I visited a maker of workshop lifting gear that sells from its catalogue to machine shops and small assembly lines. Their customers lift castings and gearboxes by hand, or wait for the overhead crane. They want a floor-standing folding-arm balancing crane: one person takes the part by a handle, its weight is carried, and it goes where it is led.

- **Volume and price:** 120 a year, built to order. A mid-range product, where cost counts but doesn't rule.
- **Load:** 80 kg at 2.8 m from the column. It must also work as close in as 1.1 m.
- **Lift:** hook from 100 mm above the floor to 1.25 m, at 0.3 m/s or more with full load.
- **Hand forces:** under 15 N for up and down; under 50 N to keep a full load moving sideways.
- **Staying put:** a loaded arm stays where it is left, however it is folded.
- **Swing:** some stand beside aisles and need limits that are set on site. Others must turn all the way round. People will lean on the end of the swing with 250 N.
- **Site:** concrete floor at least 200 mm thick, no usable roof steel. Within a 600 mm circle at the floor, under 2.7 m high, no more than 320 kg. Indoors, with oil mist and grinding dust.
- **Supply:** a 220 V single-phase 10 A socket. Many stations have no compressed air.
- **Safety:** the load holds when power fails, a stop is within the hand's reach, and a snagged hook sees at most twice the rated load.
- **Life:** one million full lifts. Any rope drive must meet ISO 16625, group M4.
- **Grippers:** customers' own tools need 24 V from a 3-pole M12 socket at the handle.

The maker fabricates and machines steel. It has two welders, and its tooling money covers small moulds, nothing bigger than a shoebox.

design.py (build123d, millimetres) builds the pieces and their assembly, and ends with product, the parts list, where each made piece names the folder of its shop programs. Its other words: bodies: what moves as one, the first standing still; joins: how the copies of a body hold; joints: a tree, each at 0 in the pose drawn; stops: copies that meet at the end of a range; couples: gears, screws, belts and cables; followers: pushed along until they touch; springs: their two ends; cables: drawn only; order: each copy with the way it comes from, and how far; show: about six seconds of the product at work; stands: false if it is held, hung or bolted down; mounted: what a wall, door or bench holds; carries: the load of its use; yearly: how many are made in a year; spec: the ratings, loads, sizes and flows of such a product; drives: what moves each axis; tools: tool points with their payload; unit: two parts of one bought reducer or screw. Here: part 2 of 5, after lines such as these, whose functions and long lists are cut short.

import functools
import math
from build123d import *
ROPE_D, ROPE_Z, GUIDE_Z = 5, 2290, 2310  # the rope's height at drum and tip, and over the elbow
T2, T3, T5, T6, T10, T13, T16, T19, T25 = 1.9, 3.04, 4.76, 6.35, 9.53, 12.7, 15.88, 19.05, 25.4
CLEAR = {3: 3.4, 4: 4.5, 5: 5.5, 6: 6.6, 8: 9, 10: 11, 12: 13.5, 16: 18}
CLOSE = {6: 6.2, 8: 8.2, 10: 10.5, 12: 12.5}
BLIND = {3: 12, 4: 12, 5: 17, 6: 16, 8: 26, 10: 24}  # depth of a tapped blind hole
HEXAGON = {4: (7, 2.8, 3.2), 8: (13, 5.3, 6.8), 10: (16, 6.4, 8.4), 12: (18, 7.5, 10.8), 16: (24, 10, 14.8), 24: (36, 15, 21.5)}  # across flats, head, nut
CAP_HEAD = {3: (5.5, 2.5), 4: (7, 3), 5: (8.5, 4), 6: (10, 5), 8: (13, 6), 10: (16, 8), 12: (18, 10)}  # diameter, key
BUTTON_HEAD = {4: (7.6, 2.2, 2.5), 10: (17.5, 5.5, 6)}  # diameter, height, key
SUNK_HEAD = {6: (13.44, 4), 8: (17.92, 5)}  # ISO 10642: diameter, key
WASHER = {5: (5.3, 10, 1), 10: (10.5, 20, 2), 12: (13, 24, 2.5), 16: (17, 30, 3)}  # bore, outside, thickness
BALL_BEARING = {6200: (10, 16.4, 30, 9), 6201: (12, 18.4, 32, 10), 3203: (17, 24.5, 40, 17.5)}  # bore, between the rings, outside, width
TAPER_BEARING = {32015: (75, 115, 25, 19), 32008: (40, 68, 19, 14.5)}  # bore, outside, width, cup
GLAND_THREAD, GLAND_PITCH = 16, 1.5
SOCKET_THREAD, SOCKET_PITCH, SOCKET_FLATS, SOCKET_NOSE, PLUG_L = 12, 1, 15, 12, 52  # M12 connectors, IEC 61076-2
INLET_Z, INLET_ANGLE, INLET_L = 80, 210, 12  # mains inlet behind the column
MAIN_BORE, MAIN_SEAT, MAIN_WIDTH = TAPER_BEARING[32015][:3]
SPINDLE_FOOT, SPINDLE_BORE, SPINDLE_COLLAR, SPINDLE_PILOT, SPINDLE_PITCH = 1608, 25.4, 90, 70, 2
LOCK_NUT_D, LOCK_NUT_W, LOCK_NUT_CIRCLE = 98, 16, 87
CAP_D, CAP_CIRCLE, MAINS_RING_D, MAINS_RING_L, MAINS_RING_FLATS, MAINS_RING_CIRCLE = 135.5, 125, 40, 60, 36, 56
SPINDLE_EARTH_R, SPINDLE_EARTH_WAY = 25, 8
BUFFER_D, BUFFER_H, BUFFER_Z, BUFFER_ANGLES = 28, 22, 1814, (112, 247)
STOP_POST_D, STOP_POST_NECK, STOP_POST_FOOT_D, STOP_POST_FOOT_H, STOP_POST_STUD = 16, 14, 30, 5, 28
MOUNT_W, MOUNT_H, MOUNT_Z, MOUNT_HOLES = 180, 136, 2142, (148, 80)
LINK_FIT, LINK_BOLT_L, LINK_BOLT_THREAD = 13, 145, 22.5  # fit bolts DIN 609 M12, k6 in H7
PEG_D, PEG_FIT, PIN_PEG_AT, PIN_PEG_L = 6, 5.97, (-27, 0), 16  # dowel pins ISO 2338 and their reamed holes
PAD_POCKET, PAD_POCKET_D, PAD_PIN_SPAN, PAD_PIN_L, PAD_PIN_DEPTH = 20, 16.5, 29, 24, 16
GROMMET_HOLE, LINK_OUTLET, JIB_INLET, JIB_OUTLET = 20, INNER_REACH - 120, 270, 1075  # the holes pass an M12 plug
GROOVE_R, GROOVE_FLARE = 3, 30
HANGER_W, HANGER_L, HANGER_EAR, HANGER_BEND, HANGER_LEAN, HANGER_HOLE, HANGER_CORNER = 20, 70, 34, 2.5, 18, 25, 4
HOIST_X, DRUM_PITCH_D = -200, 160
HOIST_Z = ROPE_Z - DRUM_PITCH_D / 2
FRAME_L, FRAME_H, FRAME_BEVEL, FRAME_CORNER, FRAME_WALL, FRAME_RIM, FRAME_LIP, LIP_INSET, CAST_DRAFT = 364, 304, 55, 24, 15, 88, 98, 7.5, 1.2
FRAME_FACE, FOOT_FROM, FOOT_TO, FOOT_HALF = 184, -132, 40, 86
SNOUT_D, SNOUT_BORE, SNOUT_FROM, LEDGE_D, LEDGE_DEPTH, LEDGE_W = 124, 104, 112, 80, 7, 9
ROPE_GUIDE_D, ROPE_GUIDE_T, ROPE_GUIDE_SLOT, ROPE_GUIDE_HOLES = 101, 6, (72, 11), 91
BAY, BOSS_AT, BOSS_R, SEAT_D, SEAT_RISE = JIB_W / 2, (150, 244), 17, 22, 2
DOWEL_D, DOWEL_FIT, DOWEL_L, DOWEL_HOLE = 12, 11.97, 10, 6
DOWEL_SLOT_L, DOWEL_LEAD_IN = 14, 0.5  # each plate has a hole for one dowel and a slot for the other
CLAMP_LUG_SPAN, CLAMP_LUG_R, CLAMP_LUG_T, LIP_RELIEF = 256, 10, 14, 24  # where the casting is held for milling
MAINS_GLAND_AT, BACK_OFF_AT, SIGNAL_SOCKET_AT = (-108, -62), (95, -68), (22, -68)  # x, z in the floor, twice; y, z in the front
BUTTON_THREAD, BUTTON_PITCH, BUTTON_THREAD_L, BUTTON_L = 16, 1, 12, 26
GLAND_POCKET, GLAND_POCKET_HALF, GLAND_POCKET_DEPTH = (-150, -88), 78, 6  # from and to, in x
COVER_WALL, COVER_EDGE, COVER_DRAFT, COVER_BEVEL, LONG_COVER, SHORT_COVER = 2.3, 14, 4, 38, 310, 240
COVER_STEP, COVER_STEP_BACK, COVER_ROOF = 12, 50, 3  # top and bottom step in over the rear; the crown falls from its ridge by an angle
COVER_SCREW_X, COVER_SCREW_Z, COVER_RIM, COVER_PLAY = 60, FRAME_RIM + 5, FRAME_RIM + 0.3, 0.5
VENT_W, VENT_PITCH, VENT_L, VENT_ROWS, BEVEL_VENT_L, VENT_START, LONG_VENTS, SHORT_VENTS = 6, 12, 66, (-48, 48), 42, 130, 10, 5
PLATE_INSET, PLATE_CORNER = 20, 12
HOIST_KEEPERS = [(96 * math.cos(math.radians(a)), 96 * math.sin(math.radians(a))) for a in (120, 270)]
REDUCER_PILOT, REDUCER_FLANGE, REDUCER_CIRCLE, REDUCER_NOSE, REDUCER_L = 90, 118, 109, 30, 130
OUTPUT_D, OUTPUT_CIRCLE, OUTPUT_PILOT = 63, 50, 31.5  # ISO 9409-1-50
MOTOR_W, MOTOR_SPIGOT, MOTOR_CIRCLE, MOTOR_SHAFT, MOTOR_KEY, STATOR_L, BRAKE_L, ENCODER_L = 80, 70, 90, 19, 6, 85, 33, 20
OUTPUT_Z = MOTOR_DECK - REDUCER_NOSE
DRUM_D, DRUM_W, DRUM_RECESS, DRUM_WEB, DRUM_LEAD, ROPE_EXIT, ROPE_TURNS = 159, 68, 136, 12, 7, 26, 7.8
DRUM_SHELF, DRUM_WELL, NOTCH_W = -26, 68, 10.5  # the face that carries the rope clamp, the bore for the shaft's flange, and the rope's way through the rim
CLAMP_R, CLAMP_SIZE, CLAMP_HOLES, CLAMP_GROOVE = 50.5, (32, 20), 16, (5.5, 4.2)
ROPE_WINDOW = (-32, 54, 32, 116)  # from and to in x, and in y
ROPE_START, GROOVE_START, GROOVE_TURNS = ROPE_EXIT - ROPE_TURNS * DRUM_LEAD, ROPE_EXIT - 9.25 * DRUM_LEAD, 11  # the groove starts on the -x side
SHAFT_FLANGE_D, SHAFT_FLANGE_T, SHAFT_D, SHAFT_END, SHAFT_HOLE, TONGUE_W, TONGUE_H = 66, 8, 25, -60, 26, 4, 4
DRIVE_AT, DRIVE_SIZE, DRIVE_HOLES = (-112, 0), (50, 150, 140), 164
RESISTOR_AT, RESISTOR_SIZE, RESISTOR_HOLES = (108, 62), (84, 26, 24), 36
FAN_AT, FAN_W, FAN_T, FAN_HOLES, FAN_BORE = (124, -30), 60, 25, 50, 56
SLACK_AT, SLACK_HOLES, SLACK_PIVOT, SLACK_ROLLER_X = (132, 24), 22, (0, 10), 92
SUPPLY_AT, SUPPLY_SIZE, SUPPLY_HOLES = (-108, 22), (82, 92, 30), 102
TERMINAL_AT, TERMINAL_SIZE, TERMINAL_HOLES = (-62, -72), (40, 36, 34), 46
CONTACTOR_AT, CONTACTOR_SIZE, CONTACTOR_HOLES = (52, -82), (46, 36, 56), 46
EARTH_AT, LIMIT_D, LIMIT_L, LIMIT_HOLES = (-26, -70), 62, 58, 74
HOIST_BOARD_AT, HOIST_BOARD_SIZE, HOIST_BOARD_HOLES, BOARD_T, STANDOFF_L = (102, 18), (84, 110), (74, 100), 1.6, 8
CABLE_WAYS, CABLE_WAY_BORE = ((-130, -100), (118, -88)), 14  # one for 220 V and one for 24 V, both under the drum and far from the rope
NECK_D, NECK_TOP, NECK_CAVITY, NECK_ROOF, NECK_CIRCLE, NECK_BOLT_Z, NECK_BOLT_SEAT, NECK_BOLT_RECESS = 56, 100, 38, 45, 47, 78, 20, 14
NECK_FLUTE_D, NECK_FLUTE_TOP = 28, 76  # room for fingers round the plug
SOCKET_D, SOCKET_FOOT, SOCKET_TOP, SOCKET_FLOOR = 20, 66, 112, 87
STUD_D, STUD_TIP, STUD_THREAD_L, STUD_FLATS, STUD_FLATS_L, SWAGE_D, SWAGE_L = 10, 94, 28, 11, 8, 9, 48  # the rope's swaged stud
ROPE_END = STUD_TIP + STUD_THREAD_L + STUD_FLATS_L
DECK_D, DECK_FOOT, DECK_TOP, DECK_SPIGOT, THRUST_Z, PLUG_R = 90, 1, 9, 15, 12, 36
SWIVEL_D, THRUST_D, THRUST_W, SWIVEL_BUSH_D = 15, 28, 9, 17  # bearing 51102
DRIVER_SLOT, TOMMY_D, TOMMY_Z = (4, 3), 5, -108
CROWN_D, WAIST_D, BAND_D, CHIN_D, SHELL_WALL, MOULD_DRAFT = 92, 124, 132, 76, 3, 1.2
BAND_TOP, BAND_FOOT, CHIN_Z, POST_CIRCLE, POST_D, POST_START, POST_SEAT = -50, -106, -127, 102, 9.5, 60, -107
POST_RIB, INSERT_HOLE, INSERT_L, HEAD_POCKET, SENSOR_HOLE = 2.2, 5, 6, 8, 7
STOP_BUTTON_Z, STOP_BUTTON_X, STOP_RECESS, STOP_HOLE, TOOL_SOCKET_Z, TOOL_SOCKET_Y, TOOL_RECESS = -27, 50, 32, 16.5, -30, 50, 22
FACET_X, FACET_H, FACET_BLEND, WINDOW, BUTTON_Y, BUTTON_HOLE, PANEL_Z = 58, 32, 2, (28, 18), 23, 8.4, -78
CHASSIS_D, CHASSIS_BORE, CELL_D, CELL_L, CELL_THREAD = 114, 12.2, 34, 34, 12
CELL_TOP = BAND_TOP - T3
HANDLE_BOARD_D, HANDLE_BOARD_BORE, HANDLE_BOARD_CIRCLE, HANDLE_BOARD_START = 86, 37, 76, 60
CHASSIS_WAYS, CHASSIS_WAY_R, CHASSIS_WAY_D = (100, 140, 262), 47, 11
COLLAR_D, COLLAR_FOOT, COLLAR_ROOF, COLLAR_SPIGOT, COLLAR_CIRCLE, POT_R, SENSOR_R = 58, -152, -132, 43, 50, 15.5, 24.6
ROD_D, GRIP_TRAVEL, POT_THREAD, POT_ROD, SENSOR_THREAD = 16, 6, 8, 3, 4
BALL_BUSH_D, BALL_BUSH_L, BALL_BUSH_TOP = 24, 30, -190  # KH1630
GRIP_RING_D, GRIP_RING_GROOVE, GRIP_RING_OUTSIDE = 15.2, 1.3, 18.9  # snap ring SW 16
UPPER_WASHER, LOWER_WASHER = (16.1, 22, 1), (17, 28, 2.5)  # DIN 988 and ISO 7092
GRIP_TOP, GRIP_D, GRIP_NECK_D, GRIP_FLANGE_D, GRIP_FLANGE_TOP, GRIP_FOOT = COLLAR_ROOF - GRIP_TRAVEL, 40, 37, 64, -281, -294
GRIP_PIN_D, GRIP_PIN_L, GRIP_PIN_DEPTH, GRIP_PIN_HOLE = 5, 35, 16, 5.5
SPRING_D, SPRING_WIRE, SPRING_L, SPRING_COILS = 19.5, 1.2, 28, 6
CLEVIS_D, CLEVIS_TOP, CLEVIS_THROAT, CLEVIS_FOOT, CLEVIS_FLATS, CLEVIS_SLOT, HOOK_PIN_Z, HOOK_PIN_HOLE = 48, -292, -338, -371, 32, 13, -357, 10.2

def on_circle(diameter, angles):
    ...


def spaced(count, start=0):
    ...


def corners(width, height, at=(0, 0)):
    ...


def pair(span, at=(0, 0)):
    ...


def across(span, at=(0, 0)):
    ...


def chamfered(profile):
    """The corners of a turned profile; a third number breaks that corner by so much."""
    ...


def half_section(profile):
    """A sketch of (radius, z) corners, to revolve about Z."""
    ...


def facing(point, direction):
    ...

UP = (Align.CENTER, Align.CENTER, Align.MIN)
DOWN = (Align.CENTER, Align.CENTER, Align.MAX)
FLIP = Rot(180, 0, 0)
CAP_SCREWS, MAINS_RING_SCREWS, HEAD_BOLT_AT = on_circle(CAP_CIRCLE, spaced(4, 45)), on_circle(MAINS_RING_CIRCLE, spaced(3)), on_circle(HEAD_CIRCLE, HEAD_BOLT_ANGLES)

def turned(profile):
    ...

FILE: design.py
def make_coil_hanger():
    """A strip that hangs from the front keeper bolt; its ear carries the clip of the coiled cable."""
    with BuildPart() as hanger:
        with BuildSketch(Plane.YZ) as side:
            Polygon((-HANGER_L - T2, 0), (HANGER_W / 2, 0), (HANGER_W / 2, T2), (-HANGER_L, T2), (-HANGER_L, HANGER_EAR), (-HANGER_L - T2, HANGER_EAR), align=None)
            fillet(side.vertices().sort_by_distance((-HANGER_L, T2, 0))[0], HANGER_BEND)
            fillet(side.vertices().sort_by_distance((-HANGER_L - T2, 0, 0))[0], HANGER_BEND + T2)
        extrude(amount=HANGER_W / 2, both=True)
        fillet(hanger.edges().filter_by(Axis.Z).group_by(Axis.Y)[-1] + hanger.edges().filter_by(Axis.Y).group_by(Axis.Z)[-1], HANGER_CORNER)
        Cylinder(CLOSE[10] / 2, 3 * T2, mode=Mode.SUBTRACT)
        with Locations(facing((0, -HANGER_L, HANGER_HOLE), (0, 1, 0))):
            Cylinder(CLEAR[4] / 2, 3 * T2, mode=Mode.SUBTRACT)
    return hanger.part


# ---------------------------------------------------------------- hoist

def octagon(inset, radius=0.0, front=0.0, rear=0.0, step=0.0):
    """The hoist's outline, drawn in by inset; its front and rear ends may be drawn in further, and its top and bottom by step."""
    x, y, bevel = FRAME_L / 2 - inset, FRAME_H / 2 - inset - step, FRAME_BEVEL - inset * (2 - math.sqrt(2)) - step
    half = [(x - bevel, -y), (x, bevel - y), (x, y - bevel), (x - bevel, y)]
    face = Face(Wire.make_polygon([(a - front, b) for a, b in half] + [(rear - a, -b) for a, b in half]))
    return face.fillet_2d(radius, face.vertices()) if radius else face


def drafted(outline, reach):
    """A body that falls away from the parting plane on both sides; outline(d) is its section, drawn in by d."""
    ends = reach * CAST_SLOPE
    return Solid.make_loft([(Pos(0, 0, z) * outline(d)).outer_wire() for z, d in ((-reach, ends), (0, 0), (reach, ends))], ruled=True)


def rounded_box(x0, x1, y0, y1, radius):
    face = Face(Wire.make_polygon([(x0, y0), (x1, y0), (x1, y1), (x0, y1)]))
    return face.fillet_2d(radius, face.vertices())


BOSSES, CLAMP_LUGS = corners(*BOSS_AT), pair(CLAMP_LUG_SPAN)
OUTLET = Plane((0, DRUM_PITCH_D / 2, 0), x_dir=(0, 0, 1), z_dir=(1, 0, 0))
OUTLET_PROFILE = [(0, SNOUT_FROM - 6), (SNOUT_BORE / 2, SNOUT_FROM - 6), (SNOUT_BORE / 2, FRAME_FACE - LEDGE_DEPTH - LEDGE_W), (LEDGE_D / 2, FRAME_FACE - LEDGE_DEPTH - LEDGE_W),
                  (LEDGE_D / 2, FRAME_FACE - LEDGE_DEPTH), (SNOUT_BORE / 2, FRAME_FACE - LEDGE_DEPTH), (SNOUT_BORE / 2, FRAME_FACE + 45), (0, FRAME_FACE + 45)]


def frame_casting(stock=0.0):
    """The frame as cast, without its cored rope outlet and gland pocket; stock lies on the faces that are machined."""
    reach = FRAME_LIP + stock
    with BuildPart() as casting:
        add(drafted(lambda d: octagon(d, FRAME_CORNER - d), reach))
        add(drafted(lambda d: rounded_box(FRAME_L / 2 - FRAME_BEVEL, FRAME_FACE + 4 - d, FOOT_FROM + d, FOOT_TO - d, 2), FOOT_HALF))
        with Locations(Location(OUTLET.offset(SNOUT_FROM))):
            Cylinder(SNOUT_D / 2, FRAME_FACE + 3 - SNOUT_FROM, align=UP)
        add(drafted(lambda d: octagon(FRAME_WALL - d, FRAME_CORNER - FRAME_WALL + d), reach + 1), mode=Mode.SUBTRACT)
        for x, y in BOSSES:
            low, high = sorted((y - math.copysign(BOSS_R, y), math.copysign(FRAME_H / 2 - 2, y)))
            add(drafted(lambda d: rounded_box(x - BOSS_R + d, x + BOSS_R - d, low + d, high - d, 12 - d), BAY - SEAT_RISE))
            with Locations((x, y)):
                Cylinder(SEAT_D / 2, 2 * (BAY + stock))
        for x, y in CLAMP_LUGS:
            low, high = sorted((y - math.copysign(CLAMP_LUG_R, y), math.copysign(FRAME_H / 2 - 2, y)))
            add(drafted(lambda d: rounded_box(x - CLAMP_LUG_R + d, x + CLAMP_LUG_R - d, low + d, high - d, 6 - d), CLAMP_LUG_T / 2))
    return casting.part


def cover_wall(angle, z):
    """A plane on the outside of a cover's wall at height z; angle is the way the wall faces, x runs round the cover."""
    flat = {0: FRAME_L / 2, 90: FRAME_H / 2}.get(angle % 180)
    middle = (0, 0) if flat else tuple(math.copysign(size / 2 - FRAME_BEVEL / 2, f(math.radians(angle))) for size, f in ((FRAME_L, math.cos), (FRAME_H, math.sin)))
    out, draft = Vector(1, 0, 0).rotate(Axis.Z, angle), math.radians(COVER_DRAFT)
    inset = LIP_INSET - COVER_PLAY + (z - FRAME_LIP) * math.tan(draft) - COVER_WALL / math.cos(draft)
    return Plane(Vector(*middle, z) + out * ((flat or 0) - inset), x_dir=out.rotate(Axis.Z, 90), z_dir=out * math.cos(draft) + Vector(0, 0, math.sin(draft)))


COVER_SCREWS = [Location(cover_wall(angle, COVER_SCREW_Z)) * Pos(side * COVER_SCREW_X, 0) for angle in (90, 270) for side in (1, -1)]
FRAME_BOLTS = [(FRAME_FACE, MOUNT_Z - HOIST_Z + y, z) for z, y in corners(*MOUNT_HOLES)]
POCKET_FLOOR = GLAND_POCKET_DEPTH - FRAME_H / 2
MAINS_GLAND = facing((MAINS_GLAND_AT[0], POCKET_FLOOR, MAINS_GLAND_AT[1]), (0, -1, 0))
SIGNAL_SOCKET = facing((FRAME_FACE, *SIGNAL_SOCKET_AT), (1, 0, 0))
CAST_SLOPE = math.tan(math.radians(CAST_DRAFT))
BACK_OFF = facing((BACK_OFF_AT[0], -FRAME_H / 2 - BACK_OFF_AT[1] * CAST_SLOPE, BACK_OFF_AT[1]), (0, -1, -CAST_SLOPE))
GUIDE_SCREWS = [Location(OUTLET.offset(FRAME_FACE - LEDGE_DEPTH)) * Pos(x, y) for x, y in pair(ROPE_GUIDE_HOLES)]


def gland_pocket(reach=30):
    """The recess under the frame's rear, where the mains lead enters."""
    return drafted(lambda d: rounded_box(GLAND_POCKET[0] + d, GLAND_POCKET[1] - d, POCKET_FLOOR - reach + d, POCKET_FLOOR, 4), GLAND_POCKET_HALF)


@functools.cache
def make_hoist_frame():
    with BuildPart() as frame:
        add(frame_casting())
        with Locations((FRAME_FACE, 0, 0)):
            Box(20, FRAME_H, 2 * FRAME_LIP, align=(Align.MIN, Align.CENTER, Align.CENTER), mode=Mode.SUBTRACT)
        add(OUTLET * turned(OUTLET_PROFILE), mode=Mode.SUBTRACT)
        add(gland_pocket(), mode=Mode.SUBTRACT)
        for side in (Pos(), FLIP):
            rebate = Face(octagon(-5).outer_wire(), [octagon(LIP_INSET, FRAME_CORNER - LIP_INSET).outer_wire()])
            add(side * Solid.extrude(Pos(0, 0, FRAME_RIM) * rebate, (0, 0, 20)), mode=Mode.SUBTRACT)
            with Locations(side * Pos(-FRAME_L / 2, 0, FRAME_RIM)):
                Box(2 * LIP_RELIEF, FRAME_H, 20, align=UP, mode=Mode.SUBTRACT)
            with Locations(*[side * place for place in COVER_SCREWS]):
                Cylinder(4 / 2, BLIND[4], align=DOWN, mode=Mode.SUBTRACT)
            with Locations(*[side * Pos(x, y, BAY) for x, y in BOSSES]):
                Cylinder(8 / 2, BLIND[8], align=DOWN, mode=Mode.SUBTRACT)
        with Locations(*[(x, y, side * (BAY - DOWEL_HOLE / 2)) for x, y in BOSSES[::2] for side in (1, -1)]):
            Cylinder(DOWEL_FIT / 2, DOWEL_HOLE, mode=Mode.SUBTRACT)
        with Locations(*CLAMP_LUGS):
            Cylinder(CLEAR[6] / 2, CLAMP_LUG_T, mode=Mode.SUBTRACT)
        for point in FRAME_BOLTS:
            with Locations(facing(point, (1, 0, 0))):
                Cylinder(10 / 2, BLIND[10], align=DOWN, mode=Mode.SUBTRACT)
        for place, diameter in ((MAINS_GLAND, GLAND_THREAD), (SIGNAL_SOCKET, SOCKET_THREAD), (BACK_OFF, BUTTON_THREAD)):
            with Locations(place):
                Cylinder(diameter / 2, 40, mode=Mode.SUBTRACT)
        with Locations(*GUIDE_SCREWS):
            Cylinder(4 / 2, 2 * LEDGE_W + 2, mode=Mode.SUBTRACT)
    return frame.part


@functools.cache
def cover_body(depth, wall):
    """The outside of a cover that reaches depth, or with wall the room inside it; both run on below the rim."""
    slope, edge = math.tan(math.radians(COVER_DRAFT)), COVER_EDGE - COVER_WALL
    inset = lambda z: LIP_INSET - COVER_PLAY + (z - FRAME_LIP) * slope + edge * math.hypot(1, slope)
    foot, crease, top = FRAME_RIM - 30, depth - COVER_EDGE - COVER_BEVEL + 6, depth - COVER_EDGE
    rows = [(foot, inset(foot)), (crease, inset(crease)), (top, inset(crease) + COVER_BEVEL - 8)]

    def blended(rows, **drawn_in):
        core = Solid.make_loft([Pos(0, 0, z) * octagon(d, **drawn_in).outer_wire() for z, d in rows], ruled=True)
        for side in (1, -1):
            core = core.split(Plane(Pos(0, 0, top) * Rot(side * COVER_ROOF, 0, 0)), Keep.BOTTOM)
        flats = Solid(Shell([Face(face.outer_wire()) for face in core.faces()]))
        return flats.offset_3d([], COVER_EDGE - wall, kind=Kind.ARC)

    rim = blended([rows[0], (FRAME_LIP + 2, inset(FRAME_LIP + 2))])
    return rim + blended(rows, rear=COVER_STEP_BACK) + blended(rows, front=COVER_STEP_BACK, step=COVER_STEP)


def vents(count):
    """Each vented wall's angle, and its slots as (across, up, length) on that wall."""
    rows = {0: [(y, VENT_L) for y in VENT_ROWS], 45: [(0, BEVEL_VENT_L)], 315: [(0, BEVEL_VENT_L)]}
    return {angle: [(x, k * VENT_PITCH, length) for x, length in slots for k in range(count)] for angle, slots in rows.items()}


def cover(depth, count):
    with BuildPart() as shell:
        add(cover_body(depth, 0))
        add(cover_body(depth, COVER_WALL), mode=Mode.SUBTRACT)
        split(bisect_by=Plane.XY.offset(COVER_RIM))
        for angle, slots in vents(count).items():
            with BuildSketch(cover_wall(angle, VENT_START)):
                for x, y, length in slots:
                    with Locations((x, y)):
                        SlotOverall(length, VENT_W)
            extrude(amount=2 * COVER_WALL, both=True, mode=Mode.SUBTRACT)
        with Locations(*COVER_SCREWS):
            Cylinder(CLEAR[4] / 2, 4 * COVER_WALL, mode=Mode.SUBTRACT)
    return shell.part


def make_motor_cover():
    return cover(LONG_COVER, LONG_VENTS)


def make_control_cover():
    return cover(SHORT_COVER, SHORT_VENTS)


def make_rope_guide():  # closes the outlet to fingers
    with BuildPart() as guide:
        with BuildSketch():
            Circle(ROPE_GUIDE_D / 2)
            SlotOverall(*ROPE_GUIDE_SLOT, mode=Mode.SUBTRACT)
            with Locations(*pair(ROPE_GUIDE_HOLES)):
                Circle(CLEAR[4] / 2, mode=Mode.SUBTRACT)
        extrude(amount=ROPE_GUIDE_T)
    return guide.part


REDUCER_SCREWS, DRUM_SCREWS, MOTOR_SCREWS = on_circle(REDUCER_CIRCLE, spaced(8, 22.5)), on_circle(OUTPUT_CIRCLE, spaced(8)), on_circle(MOTOR_CIRCLE, spaced(4, 45))
# Tapped holes of the two plates, by thread
MOTOR_PLATE_TAPS = {5: REDUCER_SCREWS + pair(DRIVE_HOLES, DRIVE_AT),
                    4: pair(RESISTOR_HOLES, RESISTOR_AT) + corners(FAN_HOLES, FAN_HOLES, FAN_AT) + across(SLACK_HOLES, SLACK_AT)}
BEARING_PLATE_TAPS = {4: pair(SUPPLY_HOLES, SUPPLY_AT) + pair(TERMINAL_HOLES, TERMINAL_AT) + pair(CONTACTOR_HOLES, CONTACTOR_AT) + across(LIMIT_HOLES) + [EARTH_AT],
                      3: corners(*HOIST_BOARD_HOLES, HOIST_BOARD_AT)}
DOWEL_AT, DOWEL_SLOT_AT = BOSSES[::2]


def dowel_slot(stock=0.0):
    """Points at the other dowel: its flanks clock the plate, and its length takes up the scatter of the dowels' distance."""
    with BuildSketch() as slot:
        with Locations(DOWEL_SLOT_AT):
            SlotOverall(DOWEL_SLOT_L - 2 * stock, DOWEL_D - 2 * stock, rotation=math.degrees(math.atan2(BOSS_AT[1], BOSS_AT[0])))
    return slot.sketch


def hoist_plate(thickness, bore, taps, window, seat):
    """Its face at the height seat lies on the frame."""
    with BuildPart() as plate:
        with BuildSketch():
            add(octagon(PLATE_INSET - 2, PLATE_CORNER))
            add(window, mode=Mode.SUBTRACT)
            add(dowel_slot(), mode=Mode.SUBTRACT)
            Circle(bore / 2, mode=Mode.SUBTRACT)
            for points, diameter in (([DOWEL_AT], DOWEL_D), (BOSSES[1::2], CLEAR[8]), (HOIST_KEEPERS, CLEAR[10]), (CABLE_WAYS, GROMMET_HOLE),
                                     *((p, d) for d, p in taps.items())):
                with Locations(*points):
                    Circle(diameter / 2, mode=Mode.SUBTRACT)
        extrude(amount=thickness)
        mouths = plate.edges().filter_by_position(Axis.Z, seat - 0.1, seat + 0.1)
        chamfer([edge for edge in mouths for x, y in (DOWEL_AT, DOWEL_SLOT_AT) if math.dist(edge @ 0, (x, y, seat)) < SEAT_D / 2], DOWEL_LEAD_IN)
    return plate.part


def make_motor_plate():
    return hoist_plate(T10, REDUCER_PILOT, MOTOR_PLATE_TAPS, Pos(*FAN_AT) * Circle(FAN_BORE / 2), seat=0)


def make_bearing_plate():
    """Its bore clears the drum's shaft, and would catch it. With the control cover off, its window shows the rope's clamp and turns, and lets a hand
    draw a new rope in from the outlet, lay it in the drum's notch and clamp it. It also passes the fan's air."""
    return hoist_plate(T13, SHAFT_HOLE, BEARING_PLATE_TAPS, rounded_box(*ROPE_WINDOW, PLATE_CORNER), seat=T13)


DRUM_WEB_Z = OUTPUT_Z - DRUM_WEB
DRUM_PROFILE = [(DRUM_RECESS / 2, -DRUM_W / 2, 1), (DRUM_D / 2, -DRUM_W / 2), (DRUM_D / 2, DRUM_W / 2), (DRUM_RECESS / 2, DRUM_W / 2, 1), (DRUM_RECESS / 2, OUTPUT_Z),
                (OUTPUT_PILOT / 2, OUTPUT_Z, 0.5), (OUTPUT_PILOT / 2, DRUM_WEB_Z, 0.5), (DRUM_WELL / 2, DRUM_WEB_Z), (DRUM_WELL / 2, DRUM_SHELF, 0.5),
                (DRUM_RECESS / 2, DRUM_SHELF)]
DRUM_GROOVE_R, CLAMP_SCREWS = (DRUM_PITCH_D - ROPE_D) / 2 + GROOVE_R, pair(CLAMP_HOLES, (0, CLAMP_R))
# The rope leaves the clamp along x, and one bend, round a ramp in the rim, brings it into the groove at ROPE_ANGLE
ROPE_ANGLE = 90 - 360 * (math.ceil(ROPE_TURNS) - ROPE_TURNS)
RAMP_OFFSET = (DRUM_PITCH_D / 2 - CLAMP_R) / (1 - math.sin(math.radians(ROPE_ANGLE)))
RAMP_AT, ROPE_BEND = on_circle(2 * RAMP_OFFSET, [ROPE_ANGLE])[0], DRUM_PITCH_D / 2 - RAMP_OFFSET
RAMP_R = ROPE_BEND - ROPE_D / 2 - 0.1
RAMP_TOP, RAMP_END = [(RAMP_AT[0] + x, RAMP_AT[1] + y) for x, y in on_circle(2 * RAMP_R, (90, ROPE_ANGLE))]
RAMP_RUN_OUT, NOTCH_TOP = tuple(Vector(RAMP_END) + Vector(24, 0).rotate(Axis.Z, ROPE_ANGLE - 90))[:2], RAMP_TOP[1] + NOTCH_W


@functools.cache
def make_drum():
    """One left-hand groove. The rope is laid sideways into the open notch, and clamped on the shelf just behind the bearing plate's window."""
    turn = Edge.make_helix(DRUM_LEAD, DRUM_LEAD, DRUM_GROOVE_R, (0, 0, GROOVE_START), lefthand=True).rotate(Axis.Z, 180)
    groove = Solid.sweep(Face(Wire.make_circle(GROOVE_R, Plane((-DRUM_GROOVE_R, 0, GROOVE_START), z_dir=(0, 1, 0)))), Wire([turn]), is_frenet=True)
    with BuildPart() as drum:
        revolve(half_section(DRUM_PROFILE), Axis.Z)
        for k in range(GROOVE_TURNS):
            add(Pos(0, 0, k * DRUM_LEAD) * groove, mode=Mode.SUBTRACT, clean=False)
        with Locations(*[(x, y, OUTPUT_Z) for x, y in DRUM_SCREWS]):
            Cylinder(CLEAR[6] / 2, DRUM_WEB, align=DOWN, mode=Mode.SUBTRACT)
        with Locations(*[(x, y, DRUM_SHELF) for x, y in CLAMP_SCREWS]):
            Cylinder(6 / 2, BLIND[6], align=UP, mode=Mode.SUBTRACT)
        with BuildSketch(Plane.XY.offset(DRUM_SHELF)):
            with BuildLine():
                RadiusArc(RAMP_TOP, RAMP_END, RAMP_R)
                Polyline(RAMP_END, RAMP_RUN_OUT, (DRUM_D / 2, NOTCH_TOP), (0, NOTCH_TOP), (0, RAMP_TOP[1]), RAMP_TOP)
            make_face()
        extrude(amount=DRUM_W, dir=(0, 0, -1), mode=Mode.SUBTRACT)
    return drum.part


def make_rope_clamp():
    """Its groove is shallower than the rope is thick."""
    with BuildPart() as clamp:
        with BuildSketch():
            RectangleRounded(*CLAMP_SIZE, 2)
        extrude(amount=T10)
        with Locations(*[(x, y, T10) for x, y in across(CLAMP_HOLES)]):
            CounterSinkHole(CLEAR[6] / 2, SUNK_HEAD[6][0] / 2, counter_sink_angle=90)
        Box(CLAMP_GROOVE[0], CLAMP_SIZE[1], CLAMP_GROOVE[1], align=UP, mode=Mode.SUBTRACT)
    return clamp.part


DRUM_SHAFT_PROFILE = [
    (0, SHAFT_END), (SHAFT_D / 2, SHAFT_END, 1), (SHAFT_D / 2, DRUM_WEB_Z - SHAFT_FLANGE_T),
    (SHAFT_FLANGE_D / 2, DRUM_WEB_Z - SHAFT_FLANGE_T, 0.5), (SHAFT_FLANGE_D / 2, DRUM_WEB_Z, 0.5), (OUTPUT_PILOT / 2 - 0.02, DRUM_WEB_Z),
    (OUTPUT_PILOT / 2 - 0.02, OUTPUT_Z + 5, 0.8), (0, OUTPUT_Z + 5)]


def make_drum_shaft():
    """Its pilot centres the drum on the reducer's output, whose bearings alone carry it (40 N m of tilt); the slot in its end drives the limit switch."""
    with BuildPart() as shaft:
        revolve(half_section(DRUM_SHAFT_PROFILE), Axis.Z)
        with Locations(*[(x, y, DRUM_WEB_Z) for x, y in DRUM_SCREWS]):
            Cylinder(CLEAR[6] / 2, SHAFT_FLANGE_T, align=DOWN, mode=Mode.SUBTRACT)
        with Locations((0, 0, SHAFT_END)):
            Box(2 * SHAFT_D, TONGUE_W, TONGUE_H, align=UP, mode=Mode.SUBTRACT)
    return shaft.part


def make_hoist_board():
    with BuildPart() as board:
        with BuildSketch():
            Rectangle(*HOIST_BOARD_SIZE)
            with Locations(*corners(*HOIST_BOARD_HOLES)):
                Circle(1.6, mode=Mode.SUBTRACT)
        extrude(amount=BOARD_T)
    return board.part


# ---------------------------------------------------------------- handle

SWIVEL_HEAD_D, SWIVEL_TOP = THRUST_D - 3, THRUST_Z + THRUST_W + 8
SOCKET_PROFILE = [(0, SOCKET_FOOT), (SOCKET_D / 2 - 0.05, SOCKET_FOOT, 0.8), (SOCKET_D / 2 - 0.05, SOCKET_TOP, 0.8), (STUD_D / 2, SOCKET_TOP), (STUD_D / 2, SOCKET_FLOOR),
                  (0, SOCKET_FLOOR)]
NECK_PROFILE = [(NECK_CAVITY / 2, DECK_TOP, 0.5), (NECK_D / 2, DECK_TOP, 0.5), (NECK_D / 2, NECK_TOP, 3), (SOCKET_D / 2, NECK_TOP, 0.5), (SOCKET_D / 2, NECK_ROOF),
                (NECK_CAVITY / 2, NECK_ROOF)]
DECK_PROFILE = [(SWIVEL_BUSH_D / 2, DECK_FOOT, 0.5), (DECK_D / 2, DECK_FOOT, 0.5), (DECK_D / 2, DECK_TOP, 1), (NECK_CAVITY / 2 - 0.03, DECK_TOP),
                (NECK_CAVITY / 2 - 0.03, DECK_SPIGOT, 0.5),
                (THRUST_D / 2 + 0.05, DECK_SPIGOT, 0.3), (THRUST_D / 2 + 0.05, THRUST_Z), (SWIVEL_BUSH_D / 2, THRUST_Z, 0.3)]
NECK_SCREWS, SWIVEL_END = on_circle(NECK_CIRCLE, spaced(4, 45)), CELL_TOP - CELL_THREAD
SWIVEL_PROFILE = [(0, SWIVEL_END), (CELL_THREAD / 2, SWIVEL_END, 1.2), (CELL_THREAD / 2, BAND_TOP), (SWIVEL_D / 2 - 0.02, BAND_TOP, 0.3),
                  (SWIVEL_D / 2 - 0.02, THRUST_Z + THRUST_W),
                  (SWIVEL_HEAD_D / 2, THRUST_Z + THRUST_W), (SWIVEL_HEAD_D / 2, SWIVEL_TOP, 1), (0, SWIVEL_TOP)]


def make_rope_socket():
    """The rope's stud is screwed into it and locked; it fills the neck's bore, so that the cross bolt is in plain shear."""
    with BuildPart() as socket:
        revolve(half_section(SOCKET_PROFILE), Axis.Z)
        with Locations(facing((0, 0, NECK_BOLT_Z), (0, 1, 0))):
            Cylinder(CLOSE[8] / 2, 2 * SOCKET_D, mode=Mode.SUBTRACT)
    return socket.part


def make_neck():
    with BuildPart() as neck:
        revolve(half_section(NECK_PROFILE), Axis.Z)
        with Locations(facing((0, 0, NECK_BOLT_Z), (0, -1, 0))):
            Cylinder(8 / 2, 2 * NECK_D, mode=Mode.SUBTRACT)
            Cylinder(CLOSE[8] / 2, NECK_D, align=UP, mode=Mode.SUBTRACT)
            with Locations((0, 0, NECK_BOLT_SEAT)):
                Cylinder(NECK_BOLT_RECESS / 2, NECK_D, align=UP, mode=Mode.SUBTRACT)
        with Locations(*[(x, y, DECK_TOP) for x, y in NECK_SCREWS]):
            Cylinder(5 / 2, BLIND[5], align=UP, mode=Mode.SUBTRACT)
        with Locations((-PLUG_R, 0, DECK_TOP)):
            Cylinder(NECK_FLUTE_D / 2, NECK_FLUTE_TOP - DECK_TOP, align=UP, mode=Mode.SUBTRACT)
    return neck.part


def make_swivel_flange():
    with BuildPart() as flange:
        revolve(half_section(DECK_PROFILE), Axis.Z)
        for points, diameter in ((NECK_SCREWS, CLEAR[5]), (pair(NECK_CIRCLE), 3), ([(-PLUG_R, 0)], SOCKET_THREAD)):
            with Locations(*points):
                Cylinder(diameter / 2, DECK_TOP, align=UP, mode=Mode.SUBTRACT)
    return flange.part


def make_swivel_shaft():
    """A driver through the neck holds its slot while load cell, rod and clevis are drawn tight."""
    with BuildPart() as shaft:
        revolve(half_section(SWIVEL_PROFILE), Axis.Z)
        with Locations((0, 0, SWIVEL_TOP)):
            Box(SWIVEL_HEAD_D, *DRIVER_SLOT, align=DOWN, mode=Mode.SUBTRACT)
    return shaft.part

POSTS = on_circle(POST_CIRCLE, spaced(3, POST_START))
HANDLE_BOARD_HOLES = on_circle(HANDLE_BOARD_CIRCLE, spaced(3, HANDLE_BOARD_START))


def make_chassis():
    with BuildPart() as chassis:
        with BuildSketch():
            Circle(CHASSIS_D / 2)
            for points, diameter in (([(0, 0)], CHASSIS_BORE), (POSTS, CLEAR[4]), (HANDLE_BOARD_HOLES, 3), (on_circle(2 * CHASSIS_WAY_R, CHASSIS_WAYS), CHASSIS_WAY_D)):
                with Locations(*points):
                    Circle(diameter / 2, mode=Mode.SUBTRACT)
        extrude(amount=T3)
    return chassis.part


def make_handle_board():
    with BuildPart() as board:
        with BuildSketch():
            Circle(HANDLE_BOARD_D / 2)
            Circle(HANDLE_BOARD_BORE / 2, mode=Mode.SUBTRACT)
            with Locations(*HANDLE_BOARD_HOLES):
                Circle(1.6, mode=Mode.SUBTRACT)
        extrude(amount=BOARD_T)
    return board.part


SLOPE = math.tan(math.radians(MOULD_DRAFT))
STOP_BUTTON = Location(Plane((STOP_BUTTON_X, 0, STOP_BUTTON_Z), x_dir=(0, 1, 0), z_dir=(1, 0, SLOPE)))
TOOL_SOCKET = Location(Plane((0, -TOOL_SOCKET_Y, TOOL_SOCKET_Z), x_dir=(1, 0, 0), z_dir=(0, -1, SLOPE)))
SHELL_FITTINGS = [(STOP_BUTTON, STOP_RECESS, STOP_HOLE), (TOOL_SOCKET, TOOL_RECESS, CLOSE[SOCKET_THREAD])]


def top_shell_body(wall=0.0):
    """The cone with its two scoops, or with wall the room inside it."""
    with BuildPart() as body:
        revolve(half_section([(0, BAND_TOP), (WAIST_D / 2 - wall, BAND_TOP), (CROWN_D / 2 - wall, 0), (0, 0)]), Axis.Z)
        for place, recess, _ in SHELL_FITTINGS:
            radius = recess / 2 + wall
            with BuildSketch(Plane(place).offset(-wall)):
                Circle(radius)
                Polygon((radius - 0.05, -1), (radius + 2, 40), (-radius - 2, 40), (0.05 - radius, -1), align=None)
            extrude(amount=30, mode=Mode.SUBTRACT)
    return body.part


def shell_post(angle, root, tip):
    """A screw post with its rib to the wall, drafted from the height root to the height tip."""
    shrink = abs(tip - root) * SLOPE / 2
    ends = ((root, 0), (tip, shrink))
    post = Solid.make_loft([Pos(POST_CIRCLE / 2, 0, z) * Wire.make_circle(POST_D / 2 - d) for z, d in ends], ruled=True)
    rib = Solid.make_loft([Pos(POST_CIRCLE / 2 + 8, 0, z) * Wire.make_rect(9, POST_RIB - 2 * d) for z, d in ends], ruled=True)
    return Rot(0, 0, angle) * (post + rib)


def top_shell_moulding():
    with BuildPart() as shell:
        add(top_shell_body())
        add(top_shell_body(SHELL_WALL), mode=Mode.SUBTRACT)
        for angle in spaced(3, POST_START):
            add(shell_post(angle, 0, BAND_TOP) & top_shell_body(SHELL_WALL / 2))
        pin = turned([(0, BAND_TOP), (INSERT_HOLE / 2, BAND_TOP), (INSERT_HOLE / 2, BAND_TOP + INSERT_L), (INSERT_HOLE / 2 - 0.5, 0), (0, 0)])
        for x, y in POSTS:
            add(Pos(x, y) * pin & top_shell_body(SHELL_WALL - 0.6), mode=Mode.SUBTRACT)
    return shell.part


def make_top_shell():
    with BuildPart() as shell:
        add(top_shell_moulding())
        for place, _, hole in SHELL_FITTINGS:
            with Locations(place):
                Cylinder(hole / 2, 3 * SHELL_WALL, mode=Mode.SUBTRACT)
    return shell.part


BUTTONS = [facing((FACET_X, side * BUTTON_Y, PANEL_Z), (1, 0, 0)) for side in (1, -1)]
BAND_RIM, POST_FOOT = BAND_D / 2 - 1.8, BAND_FOOT + 2


def panel_recess():
    """What the mould's slide forms: the flat for the display, its window and the two button holes."""
    ramp = BAND_D / 2 + 1 - FACET_X
    with BuildPart() as recess:
        with BuildSketch(Plane.XZ) as section:
            side = [(FACET_X, FACET_H / 2), (FACET_X + ramp, FACET_H / 2 + ramp), (BAND_D, FACET_H / 2 + ramp + 2)]
            Polygon(*[(x, PANEL_Z - z) for x, z in side], *[(x, PANEL_Z + z) for x, z in side[::-1]], align=None)
            fillet(section.vertices().group_by(Axis.X)[0], FACET_BLEND)
        extrude(amount=CROWN_D / 2, both=True)
        with BuildSketch(Plane.YZ.offset(FACET_X)):
            with Locations((0, PANEL_Z)):
                Rectangle(*WINDOW)
                with Locations(*across(2 * BUTTON_Y)):
                    Circle(BUTTON_HOLE / 2)
        extrude(amount=-SHELL_WALL - 0.5)
    return recess.part


def make_band():
    """The middle shell; it is parted at its widest, half way up the display."""
    top, bore, back = BAND_TOP + 0.5, WAIST_D / 2, FACET_X - SHELL_WALL
    with BuildPart() as barrel:
        with BuildSketch(Plane.XZ):
            with BuildLine():
                Polyline((BAND_RIM, top), (0, top), (0, BAND_FOOT), (BAND_RIM, BAND_FOOT))
                SagittaArc((BAND_RIM, BAND_FOOT), (BAND_D / 2, PANEL_Z), -0.25)
                SagittaArc((BAND_D / 2, PANEL_Z), (BAND_RIM, top), -0.25)
            make_face()
        revolve(axis=Axis.Z)
    with BuildPart() as room:
        revolve(half_section([(0, BAND_FOOT), (bore + (PANEL_Z - BAND_FOOT) * SLOPE, BAND_FOOT), (bore, PANEL_Z), (bore + (top - PANEL_Z) * SLOPE, top), (0, top)]), Axis.Z)
        with BuildSketch(Plane.XZ) as section:
            side = [(back + FACET_H * SLOPE / 4, FACET_H / 2 + 1), (back + 9, FACET_H / 2 + 10)]
            Polygon((back, PANEL_Z), *[(x, PANEL_Z - z) for x, z in side], *[(x, PANEL_Z + z) for x, z in side[::-1]], align=None)
            fillet(section.vertices().group_by(Axis.X)[1], FACET_BLEND + SHELL_WALL)
        extrude(amount=CROWN_D / 2, both=True, mode=Mode.SUBTRACT)
        for end in (POST_FOOT, CELL_TOP):
            for angle in spaced(3, POST_START):
                add(shell_post(angle, PANEL_Z, end), mode=Mode.SUBTRACT)
    with BuildPart() as band:
        add(barrel)
        add(room, mode=Mode.SUBTRACT)
        add(panel_recess(), mode=Mode.SUBTRACT)
        flare = (PANEL_Z - POST_FOOT) * SLOPE / 2
        for x, y in POSTS:
            add(Pos(x, y) * turned([(0, POST_FOOT), (CLEAR[4] / 2 + flare, POST_FOOT), (CLEAR[4] / 2, PANEL_Z), (CLEAR[4] / 2 + flare, CELL_TOP), (0, CELL_TOP)]),
                mode=Mode.SUBTRACT)
    return band.part


COLLAR_SCREWS = on_circle(COLLAR_CIRCLE, spaced(3, 60))
POT_AT, SENSOR_AT, GRIP_PINS = on_circle(2 * POT_R, [120])[0], (SENSOR_R, 0), on_circle(2 * POT_R, spaced(2, 30))
CHIN_RIM = BAND_FOOT - 0.2


def bottom_shell_body():
    """The cup's outside up to its rim, with the pockets for three screw heads."""
    with BuildPart() as body:
        revolve(half_section([(0, CHIN_Z), (CHIN_D / 2, CHIN_Z), (BAND_RIM - 0.04, CHIN_RIM - 2), (BAND_RIM, CHIN_RIM), (0, CHIN_RIM)]), Axis.Z)
        with Locations(*[(x, y, POST_SEAT) for x, y in POSTS]):
            Cone(HEAD_POCKET / 2 + 15 * SLOPE, HEAD_POCKET / 2, 15, align=DOWN, mode=Mode.SUBTRACT)
    return body.part


def make_bottom_shell():
    spigot, room = WAIST_D / 2 + 0.2, WAIST_D / 2 - 2
    with BuildPart() as hollow:
        revolve(half_section([(0, CHIN_Z + SHELL_WALL), (CHIN_D / 2 - 1, CHIN_Z + SHELL_WALL), (room - 0.1, CHIN_RIM - 1.5), (room, POST_FOOT), (0, POST_FOOT)]), Axis.Z)
        with Locations(*[(x, y, POST_FOOT) for x, y in POSTS]):
            Cone(HEAD_POCKET / 2 + 2 + 20 * SLOPE, HEAD_POCKET / 2 + 2, 20, align=DOWN, mode=Mode.SUBTRACT)
    with BuildPart() as shell:
        add(bottom_shell_body())
        with Locations((0, 0, CHIN_RIM)):
            Cone(spigot, spigot - 0.1, POST_FOOT - CHIN_RIM, align=UP)
        add(hollow, mode=Mode.SUBTRACT)
        with Locations(*[(x, y, POST_SEAT) for x, y in POSTS]):
            Cylinder(CLEAR[4] / 2, POST_FOOT - POST_SEAT, align=UP, mode=Mode.SUBTRACT)
        for points, diameter in (([(0, 0)], COLLAR_SPIGOT + 0.4), (COLLAR_SCREWS, CLEAR[3]), ([SENSOR_AT], SENSOR_HOLE)):
            with Locations(*[(x, y, CHIN_Z) for x, y in points]):
                Cylinder(diameter / 2, SHELL_WALL, align=UP, mode=Mode.SUBTRACT)
    return shell.part


COLLAR_TOP, COLLAR_BORE = CHIN_Z + SHELL_WALL - 0.5, 16.5
COLLAR_PROFILE = [(GRIP_D / 2 + 0.25, COLLAR_FOOT, 0.5), (COLLAR_D / 2, COLLAR_FOOT, 1.5), (COLLAR_D / 2, CHIN_Z, 0.3), (COLLAR_SPIGOT / 2, CHIN_Z),
                  (COLLAR_SPIGOT / 2, COLLAR_TOP, 0.5),
                  (COLLAR_BORE / 2, COLLAR_TOP, 0.5), (COLLAR_BORE / 2, COLLAR_ROOF), (GRIP_D / 2 + 0.25, COLLAR_ROOF)]


def make_collar():
    with BuildPart() as collar:
        revolve(half_section(COLLAR_PROFILE), Axis.Z)
        with Locations(*[(x, y, CHIN_Z) for x, y in COLLAR_SCREWS]):
            Cylinder(3 / 2, BLIND[3], align=DOWN, mode=Mode.SUBTRACT)
        with Locations((*POT_AT, COLLAR_TOP)):
            Cylinder(POT_THREAD / 2, COLLAR_TOP - COLLAR_ROOF, align=DOWN, mode=Mode.SUBTRACT)
        with Locations(*[(x, y, COLLAR_TOP) for x, y in GRIP_PINS]):
            Cylinder(GRIP_PIN_HOLE / 2, COLLAR_TOP - COLLAR_ROOF, align=DOWN, mode=Mode.SUBTRACT)
        with Locations((*SENSOR_AT, CHIN_Z)):
            Cylinder(SENSOR_THREAD / 2, CHIN_Z - COLLAR_FOOT, align=DOWN, mode=Mode.SUBTRACT)
    return collar.part


GRIP_BORE, BALL_BUSH_SEAT, UPPER_POCKET, LOWER_POCKET = SPRING_D + 0.5, BALL_BUSH_D - 0.08, UPPER_WASHER[1] + 0.5, LOWER_WASHER[1] + 1
UPPER_SPRING_Z, LOWER_SPRING_TOP, GRIP_RECESS_Z = COLLAR_ROOF - SPRING_L, CLEVIS_TOP + SPRING_L, CLEVIS_TOP + GRIP_TRAVEL
UPPER_LEDGE, LOWER_LEDGE = UPPER_SPRING_Z - UPPER_WASHER[2], LOWER_SPRING_TOP + LOWER_WASHER[2]
GRIP_SWELL = [(GRIP_NECK_D / 2, GRIP_FLANGE_TOP), (GRIP_D / 2, -220), (GRIP_NECK_D / 2, COLLAR_FOOT - 9)]
GRIP_PROFILE = [
    GRIP_SWELL[-1], (GRIP_D / 2, COLLAR_FOOT - 3), (GRIP_D / 2, GRIP_TOP, 0.5), (UPPER_POCKET / 2, GRIP_TOP), (UPPER_POCKET / 2, UPPER_LEDGE), (GRIP_BORE / 2, UPPER_LEDGE),
    (GRIP_BORE / 2, BALL_BUSH_TOP), (BALL_BUSH_SEAT / 2, BALL_BUSH_TOP), (BALL_BUSH_SEAT / 2, LOWER_LEDGE, 0.5), (LOWER_POCKET / 2, LOWER_LEDGE), (LOWER_POCKET / 2, GRIP_RECESS_Z),
    (CLEVIS_D / 2 + 1, GRIP_RECESS_Z), (CLEVIS_D / 2 + 1, GRIP_FOOT), (GRIP_FLANGE_D / 2, GRIP_FOOT, 2), (GRIP_FLANGE_D / 2, GRIP_FLANGE_TOP, 3), GRIP_SWELL[0]]


def make_grip():
    """Rolls on the rod on two ball bushes and lifts the potentiometer's rod; two pins pass a twist of the hand to the collar.
    Each spring presses its washer on a ring of the rod, level with a ledge of the grip: it takes 6 N to leave the middle either way, and 10 N at full speed."""
    with BuildPart() as grip:
        with BuildSketch(Plane.XZ):
            with BuildLine():
                Polyline(*chamfered(GRIP_PROFILE))
                ThreePointArc(*GRIP_SWELL)
            make_face()
        revolve(axis=Axis.Z)
        with Locations(*[(x, y, GRIP_TOP) for x, y in GRIP_PINS]):
            Cylinder(GRIP_PIN_D / 2, GRIP_PIN_DEPTH, align=DOWN, mode=Mode.SUBTRACT)
    return grip.part


def grip_spring():
    with BuildPart() as spring:
        Cylinder(SPRING_D / 2, SPRING_L, align=UP)
        Cylinder(SPRING_D / 2 - SPRING_WIRE, SPRING_L, align=UP, mode=Mode.SUBTRACT)
    return spring.part


def make_upper_grip_spring():
    return grip_spring()


def make_lower_grip_spring():
    return grip_spring()


CELL_FOOT = CELL_TOP - CELL_L
ROD_TOP, ROD_NECK, ROD_END = CELL_FOOT + 12, CELL_FOOT - 12, CLEVIS_TOP - 20
ROD_TAIL, ROD_TAIL_D, CLEVIS_SCREW_Z = ROD_END - 7, 9, ROD_END - 3.5
ROD_SEAT, ROD_GROOVES = ROD_D - 0.01, (UPPER_LEDGE - GRIP_RING_GROOVE, LOWER_LEDGE)  # h6; the foot of each groove
ROD_PROFILE = [(0, ROD_TAIL), (ROD_TAIL_D / 2, ROD_TAIL, 0.5), (ROD_TAIL_D / 2, ROD_END), (CELL_THREAD / 2, ROD_END + 1.5), (CELL_THREAD / 2, CLEVIS_TOP),
               (ROD_SEAT / 2, CLEVIS_TOP, 0.8), (ROD_SEAT / 2, ROD_NECK, 0.5), (CELL_THREAD / 2, ROD_NECK), (CELL_THREAD / 2, ROD_TOP, 1.2), (0, ROD_TOP)]
CLEVIS_RELIEF, CLEVIS_FLOOR = CLEVIS_TOP - 4, CLEVIS_TOP - 30
CLEVIS_PROFILE = [(0, CLEVIS_FOOT), (CLEVIS_D / 2, CLEVIS_FOOT, 4), (CLEVIS_D / 2, CLEVIS_TOP, 1), (CLOSE[12] / 2, CLEVIS_TOP), (CLOSE[12] / 2, CLEVIS_RELIEF),
                  (CELL_THREAD / 2, CLEVIS_RELIEF), (CELL_THREAD / 2, CLEVIS_FLOOR), (0, CLEVIS_FLOOR)]


def make_handle_rod():
    """The clevis's set screw bears on its plain tail; the cross hole takes a tommy bar."""
    with BuildPart() as rod:
        revolve(half_section(ROD_PROFILE), Axis.Z)
        for z in ROD_GROOVES:
            add(tube(GRIP_RING_D, 2 * ROD_D, z, z + GRIP_RING_GROOVE), mode=Mode.SUBTRACT)
        with Locations(facing((0, 0, TOMMY_Z), (1, 0, 0))):
            Cylinder(TOMMY_D / 2, 2 * ROD_D, mode=Mode.SUBTRACT)
    return rod.part


def make_clevis():
    with BuildPart() as clevis:
        revolve(half_section(CLEVIS_PROFILE), Axis.Z)
        with Locations((0, 0, CLEVIS_THROAT)):
            Box(2 * CLEVIS_D, CLEVIS_SLOT, CLEVIS_D, align=DOWN, mode=Mode.SUBTRACT)
            with Locations(*pair(CLEVIS_FLATS + 20)):
                Box(2 * CLEVIS_D, 20, CLEVIS_D, align=DOWN, mode=Mode.SUBTRACT)
        with Locations(facing((0, 0, HOOK_PIN_Z), (0, 1, 0))):
            Cylinder(HOOK_PIN_HOLE / 2, CLEVIS_D, mode=Mode.SUBTRACT)
        with Locations(facing((0, 0, CLEVIS_SCREW_Z), (1, 0, 0))):
            Cylinder(5 / 2, CLEVIS_D, align=UP, mode=Mode.SUBTRACT)
    return clevis.part


# ---------------------------------------------------------------- bought parts, to their catalogue sizes

def hex_prism(flats, foot, top):
    """A hexagon with its corners turned off, as on a nut."""
    with BuildPart() as prism:
        with BuildSketch(Plane.XY.offset(foot)):
            RegularPolygon(flats / 2, 6, major_radius=False)
        extrude(amount=top - foot)
        reach, edge = flats * 0.6, flats * 0.06
        revolve(half_section([(0, foot), (flats / 2 - 0.05, foot), (reach, foot + edge), (reach, top - edge), (flats / 2 - 0.05, top), (0, top)]), Axis.Z, mode=Mode.INTERSECT)
    return prism.part


def shank(d, length):
    return half_section([(0, -length), (d / 2, -length, min(0.6, 0.12 * d)), (d / 2, 0), (0, 0)])


@functools.cache
def hex_bolt(d, length):
    with BuildPart() as bolt:
        add(hex_prism(HEXAGON[d][0], 0, HEXAGON[d][1]))
        revolve(shank(d, length), Axis.Z)
    return bolt.part


@functools.cache
def make_link_bolt():
    shank_end = LINK_BOLT_THREAD - LINK_BOLT_L
    with BuildPart() as bolt:
        add(hex_bolt(12, LINK_BOLT_L))
        revolve(half_section([(0, shank_end), (LINK_FIT / 2, shank_end, 0.4), (LINK_FIT / 2, 0), (0, 0)]), Axis.Z)
    return bolt.part


@functools.cache
def socket_screw(d, length, button=False):
    head, height, key = BUTTON_HEAD[d] if button else (CAP_HEAD[d][0], d, CAP_HEAD[d][1])
    crown = [(head / 2, 0.15 * height), (0.45 * head, 0.4 * height), (0.22 * head, height)] if button else [(head / 2, height, 0.1 * d)]
    with BuildPart() as screw:
        revolve(half_section([(0, 0), (head / 2, 0), *crown, (0, height)]), Axis.Z)
        revolve(shank(d, length), Axis.Z)
        with BuildSketch(Plane.XY.offset(height)):
            RegularPolygon(key / 2, 6, major_radius=False)
        extrude(amount=-0.55 * height, mode=Mode.SUBTRACT)
    return screw.part


def sunk_screw(d, length):
    head, key = SUNK_HEAD[d]
    with BuildPart() as screw:
        revolve(half_section([(0, 0), (head / 2, 0), (d / 2, (d - head) / 2), (d / 2, -length, 0.8), (0, -length)]), Axis.Z)
        with BuildSketch():
            RegularPolygon(key / 2, 6, major_radius=False)
        extrude(amount=-0.44 * d, mode=Mode.SUBTRACT)
    return screw.part


def dowel(d, length):
    return turned([(0, 0), (d / 2, 0, d / 10), (d / 2, length, d / 10), (0, length)])


def make_drag_pin():
    """A screw in its tapped end pulls it out, and frees the pad."""
    with BuildPart() as pin:
        add(dowel(PEG_D, PAD_PIN_L))
        with Locations((0, 0, PAD_PIN_L)):
            Cylinder(4 / 2, 8, align=DOWN, mode=Mode.SUBTRACT)
    return pin.part


@functools.cache
def nut(d, thin=False, nylon=0.0):
    flats, _, height = HEXAGON[d]
    height = d / 2 if thin else height
    with BuildPart() as body:
        add(hex_prism(flats, 0, height))
        if nylon:
            revolve(half_section([(0, height), (0.47 * flats, height), (0.47 * flats, height + nylon, 0.07 * flats), (0, height + nylon)]), Axis.Z)
        Cylinder(d / 2, 4 * d, mode=Mode.SUBTRACT)
    return body.part


@functools.cache
def tube(bore, outside, foot, top):
    return turned([(bore / 2, foot), (outside / 2, foot), (outside / 2, top), (bore / 2, top)])


def washer(d):
    return tube(*WASHER[d][:2], 0, WASHER[d][2])


def ball_ring(number, outer):
    bore, between, outside, width = BALL_BEARING[number]
    if not outer:
        return tube(bore, between, 0, width)
    lip, shield = outside / 2 - 2.5, between / 2 + 0.03
    return turned([(lip, 0), (outside / 2, 0), (outside / 2, width), (lip, width), (lip, width - 0.3), (shield, width - 0.3), (shield, 0.3), (lip, 0.3)])


@functools.cache
def taper_ring(number, cup):
    """The cup's back face lies at z = 0; the cone is drawn with its rollers."""
    bore, outside, width, cup_width = TAPER_BEARING[number]
    small, large = 0.43 * outside, 0.48 * outside
    if cup:
        return turned([(small, 0), (outside / 2, 0, 1), (outside / 2, cup_width), (large, cup_width)])
    return turned([(bore / 2, 0.5), (small, 0.5), (large - 0.03, cup_width), (large - 2, width - 2), (0.62 * bore, width - 2), (0.62 * bore, width), (bore / 2, width, 1)])


def lip_seal(bore, outside, width):
    r, rim = bore / 2, outside / 2
    return turned([(rim - 1.5, 0), (rim, 0, 0.4), (rim, width), (r + 1, width), (r, 3), (r + 1, 1.5), (r + 3, 1.5), (r + 3, width - 1.5), (rim - 1.5, width - 1.5)])


def make_anchor():  # only what stands above the floor; its 130 mm bonded in the concrete are left out
    with BuildPart() as anchor:
        revolve(half_section([(0, 0), (8, 0), (8, 58, 1), (0, 58)]), Axis.Z)
        add(hex_prism(10, 57, 68))  # the setting tool's hexagon
    return anchor.part


def make_spindle_nut():
    """Turned and locked from below: its face has four holes for a pin spanner, and between them the sockets of its four locking screws."""
    with BuildPart() as body:
        add(tube(MAIN_BORE, LOCK_NUT_D, 0, LOCK_NUT_W))
        with BuildSketch():
            with Locations(*on_circle(LOCK_NUT_CIRCLE, spaced(4))):
                Circle(6 / 2)
            with Locations(*on_circle(LOCK_NUT_CIRCLE, spaced(4, 45))):
                RegularPolygon(3 / 2, 6, major_radius=False)
        extrude(amount=6, mode=Mode.SUBTRACT)
    return body.part


def make_mains_inlet():
    """A feed-through: an M12 nose on each side of the column's wall."""
    nose = [(6, SOCKET_NOSE), (4, SOCKET_NOSE), (4, 4), (0, 4)]
    with BuildPart() as inlet:
        add(hex_prism(19, 0, 3))
        revolve(half_section([*[(r, -INLET_L - z) for r, z in nose[::-1]], (6, -INLET_L), (GLAND_THREAD / 2, -INLET_L), (GLAND_THREAD / 2, 1), (6, 1), *nose]), Axis.Z)
    return inlet.part


def make_rope_stud():
    flats = STUD_TIP + STUD_THREAD_L
    with BuildPart() as stud:
        add(hex_prism(STUD_FLATS, flats, ROPE_END))
        revolve(half_section([(0, STUD_TIP), (STUD_D / 2, STUD_TIP, 1), (STUD_D / 2, flats + 1), (SWAGE_D / 2, flats + 1), (SWAGE_D / 2, ROPE_END + SWAGE_L, 1),
                              (ROPE_D / 2 + 0.1, ROPE_END + SWAGE_L), (ROPE_D / 2 + 0.1, ROPE_END), (0, ROPE_END)]), Axis.Z)
    return stud.part


def make_gland():
    with BuildPart() as gland:
        add(hex_prism(20, 0, 4))
        add(hex_prism(20, 6, 17))
        revolve(half_section([(0, -9), (GLAND_THREAD / 2, -9), (GLAND_THREAD / 2, 17), (9.5, 17), (9.5, 24, 3), (0, 24)]), Axis.Z)
        Cylinder(4.3, 60, mode=Mode.SUBTRACT)
    return gland.part


def grommet(hole, wall, bore, flange):
    r, lip = hole / 2, min((hole - bore) / 6, 1)
    return turned([(bore / 2, -2, 0.8), (flange / 2, -2, 0.8), (flange / 2, 0), (r, 0), (r, wall), (r + lip, wall), (r + lip, wall + 2, 0.8), (bore / 2, wall + 2, 0.8)])


def make_mains_plug():
    with BuildPart() as plug:
        revolve(half_section([(0, 0), (6, 0), (7, 22), (18, 34), (18, 62, 2), (0, 62)]), Axis.Z)
        with Locations(*[(x, y, 62) for x, y in on_circle(19, spaced(3))]):
            Box(1.5, 6, 18, align=UP)
    return plug.part


def make_mains_coupler():
    return turned([(4.1, -64), (6, -64), (7, -50), (16, -46), (16, -12), (18, -12), (18, 12), (16, 12), (16, 42), (7, 48), (6, 64), (4.1, 64)])


def make_mains_ring_rotor():
    with BuildPart() as rotor:
        revolve(half_section([(0, -40), (11, -40), (11, -34), (8, -34), (8, -3), (34, -3), (34, 0), (SPINDLE_BORE / 2 - 0.1, 0), (SPINDLE_BORE / 2 - 0.1, 6, 0.5), (0, 6)]), Axis.Z)
        with Locations(*MAINS_RING_SCREWS):
            Cylinder(CLEAR[4] / 2, 3, align=DOWN, mode=Mode.SUBTRACT)
    return rotor.part


def make_mains_ring_stator():
    with BuildPart() as stator:
        revolve(half_section([(0, -MAINS_RING_L), (MAINS_RING_D / 2, -MAINS_RING_L, 1), (MAINS_RING_D / 2, -3.1), (8.03, -3.1), (8.03, -33.97), (11.03, -33.97),
                              (11.03, -40.1), (0, -40.1)]), Axis.Z)
        Box(MAINS_RING_FLATS, 50, 130, mode=Mode.INTERSECT)
        add(Pos(0, 0, -MAINS_RING_L) * FLIP * make_socket_nose())
    return stator.part


def make_buffer():
    bore = STOP_POST_NECK - 0.5  # stretched over its post
    return turned([(bore / 2, 0), (BUFFER_D / 2, 0, 1), (BUFFER_D / 2, BUFFER_H, 2), (bore / 2, BUFFER_H)])


def make_cable_bush():
    """Grips the mains lead and the earth wire where they leave the spindle."""
    with BuildPart() as bush:
        revolve(half_section([(4, -14), (SPINDLE_BORE / 2 + 0.3, -14, 1.5), (SPINDLE_BORE / 2 + 0.3, 0), (16, 0), (16, 3, 1), (4, 3)]), Axis.Z)
        with Locations((SPINDLE_EARTH_WAY, 0)):
            Cylinder(1.3, 40, mode=Mode.SUBTRACT)
    return bush.part
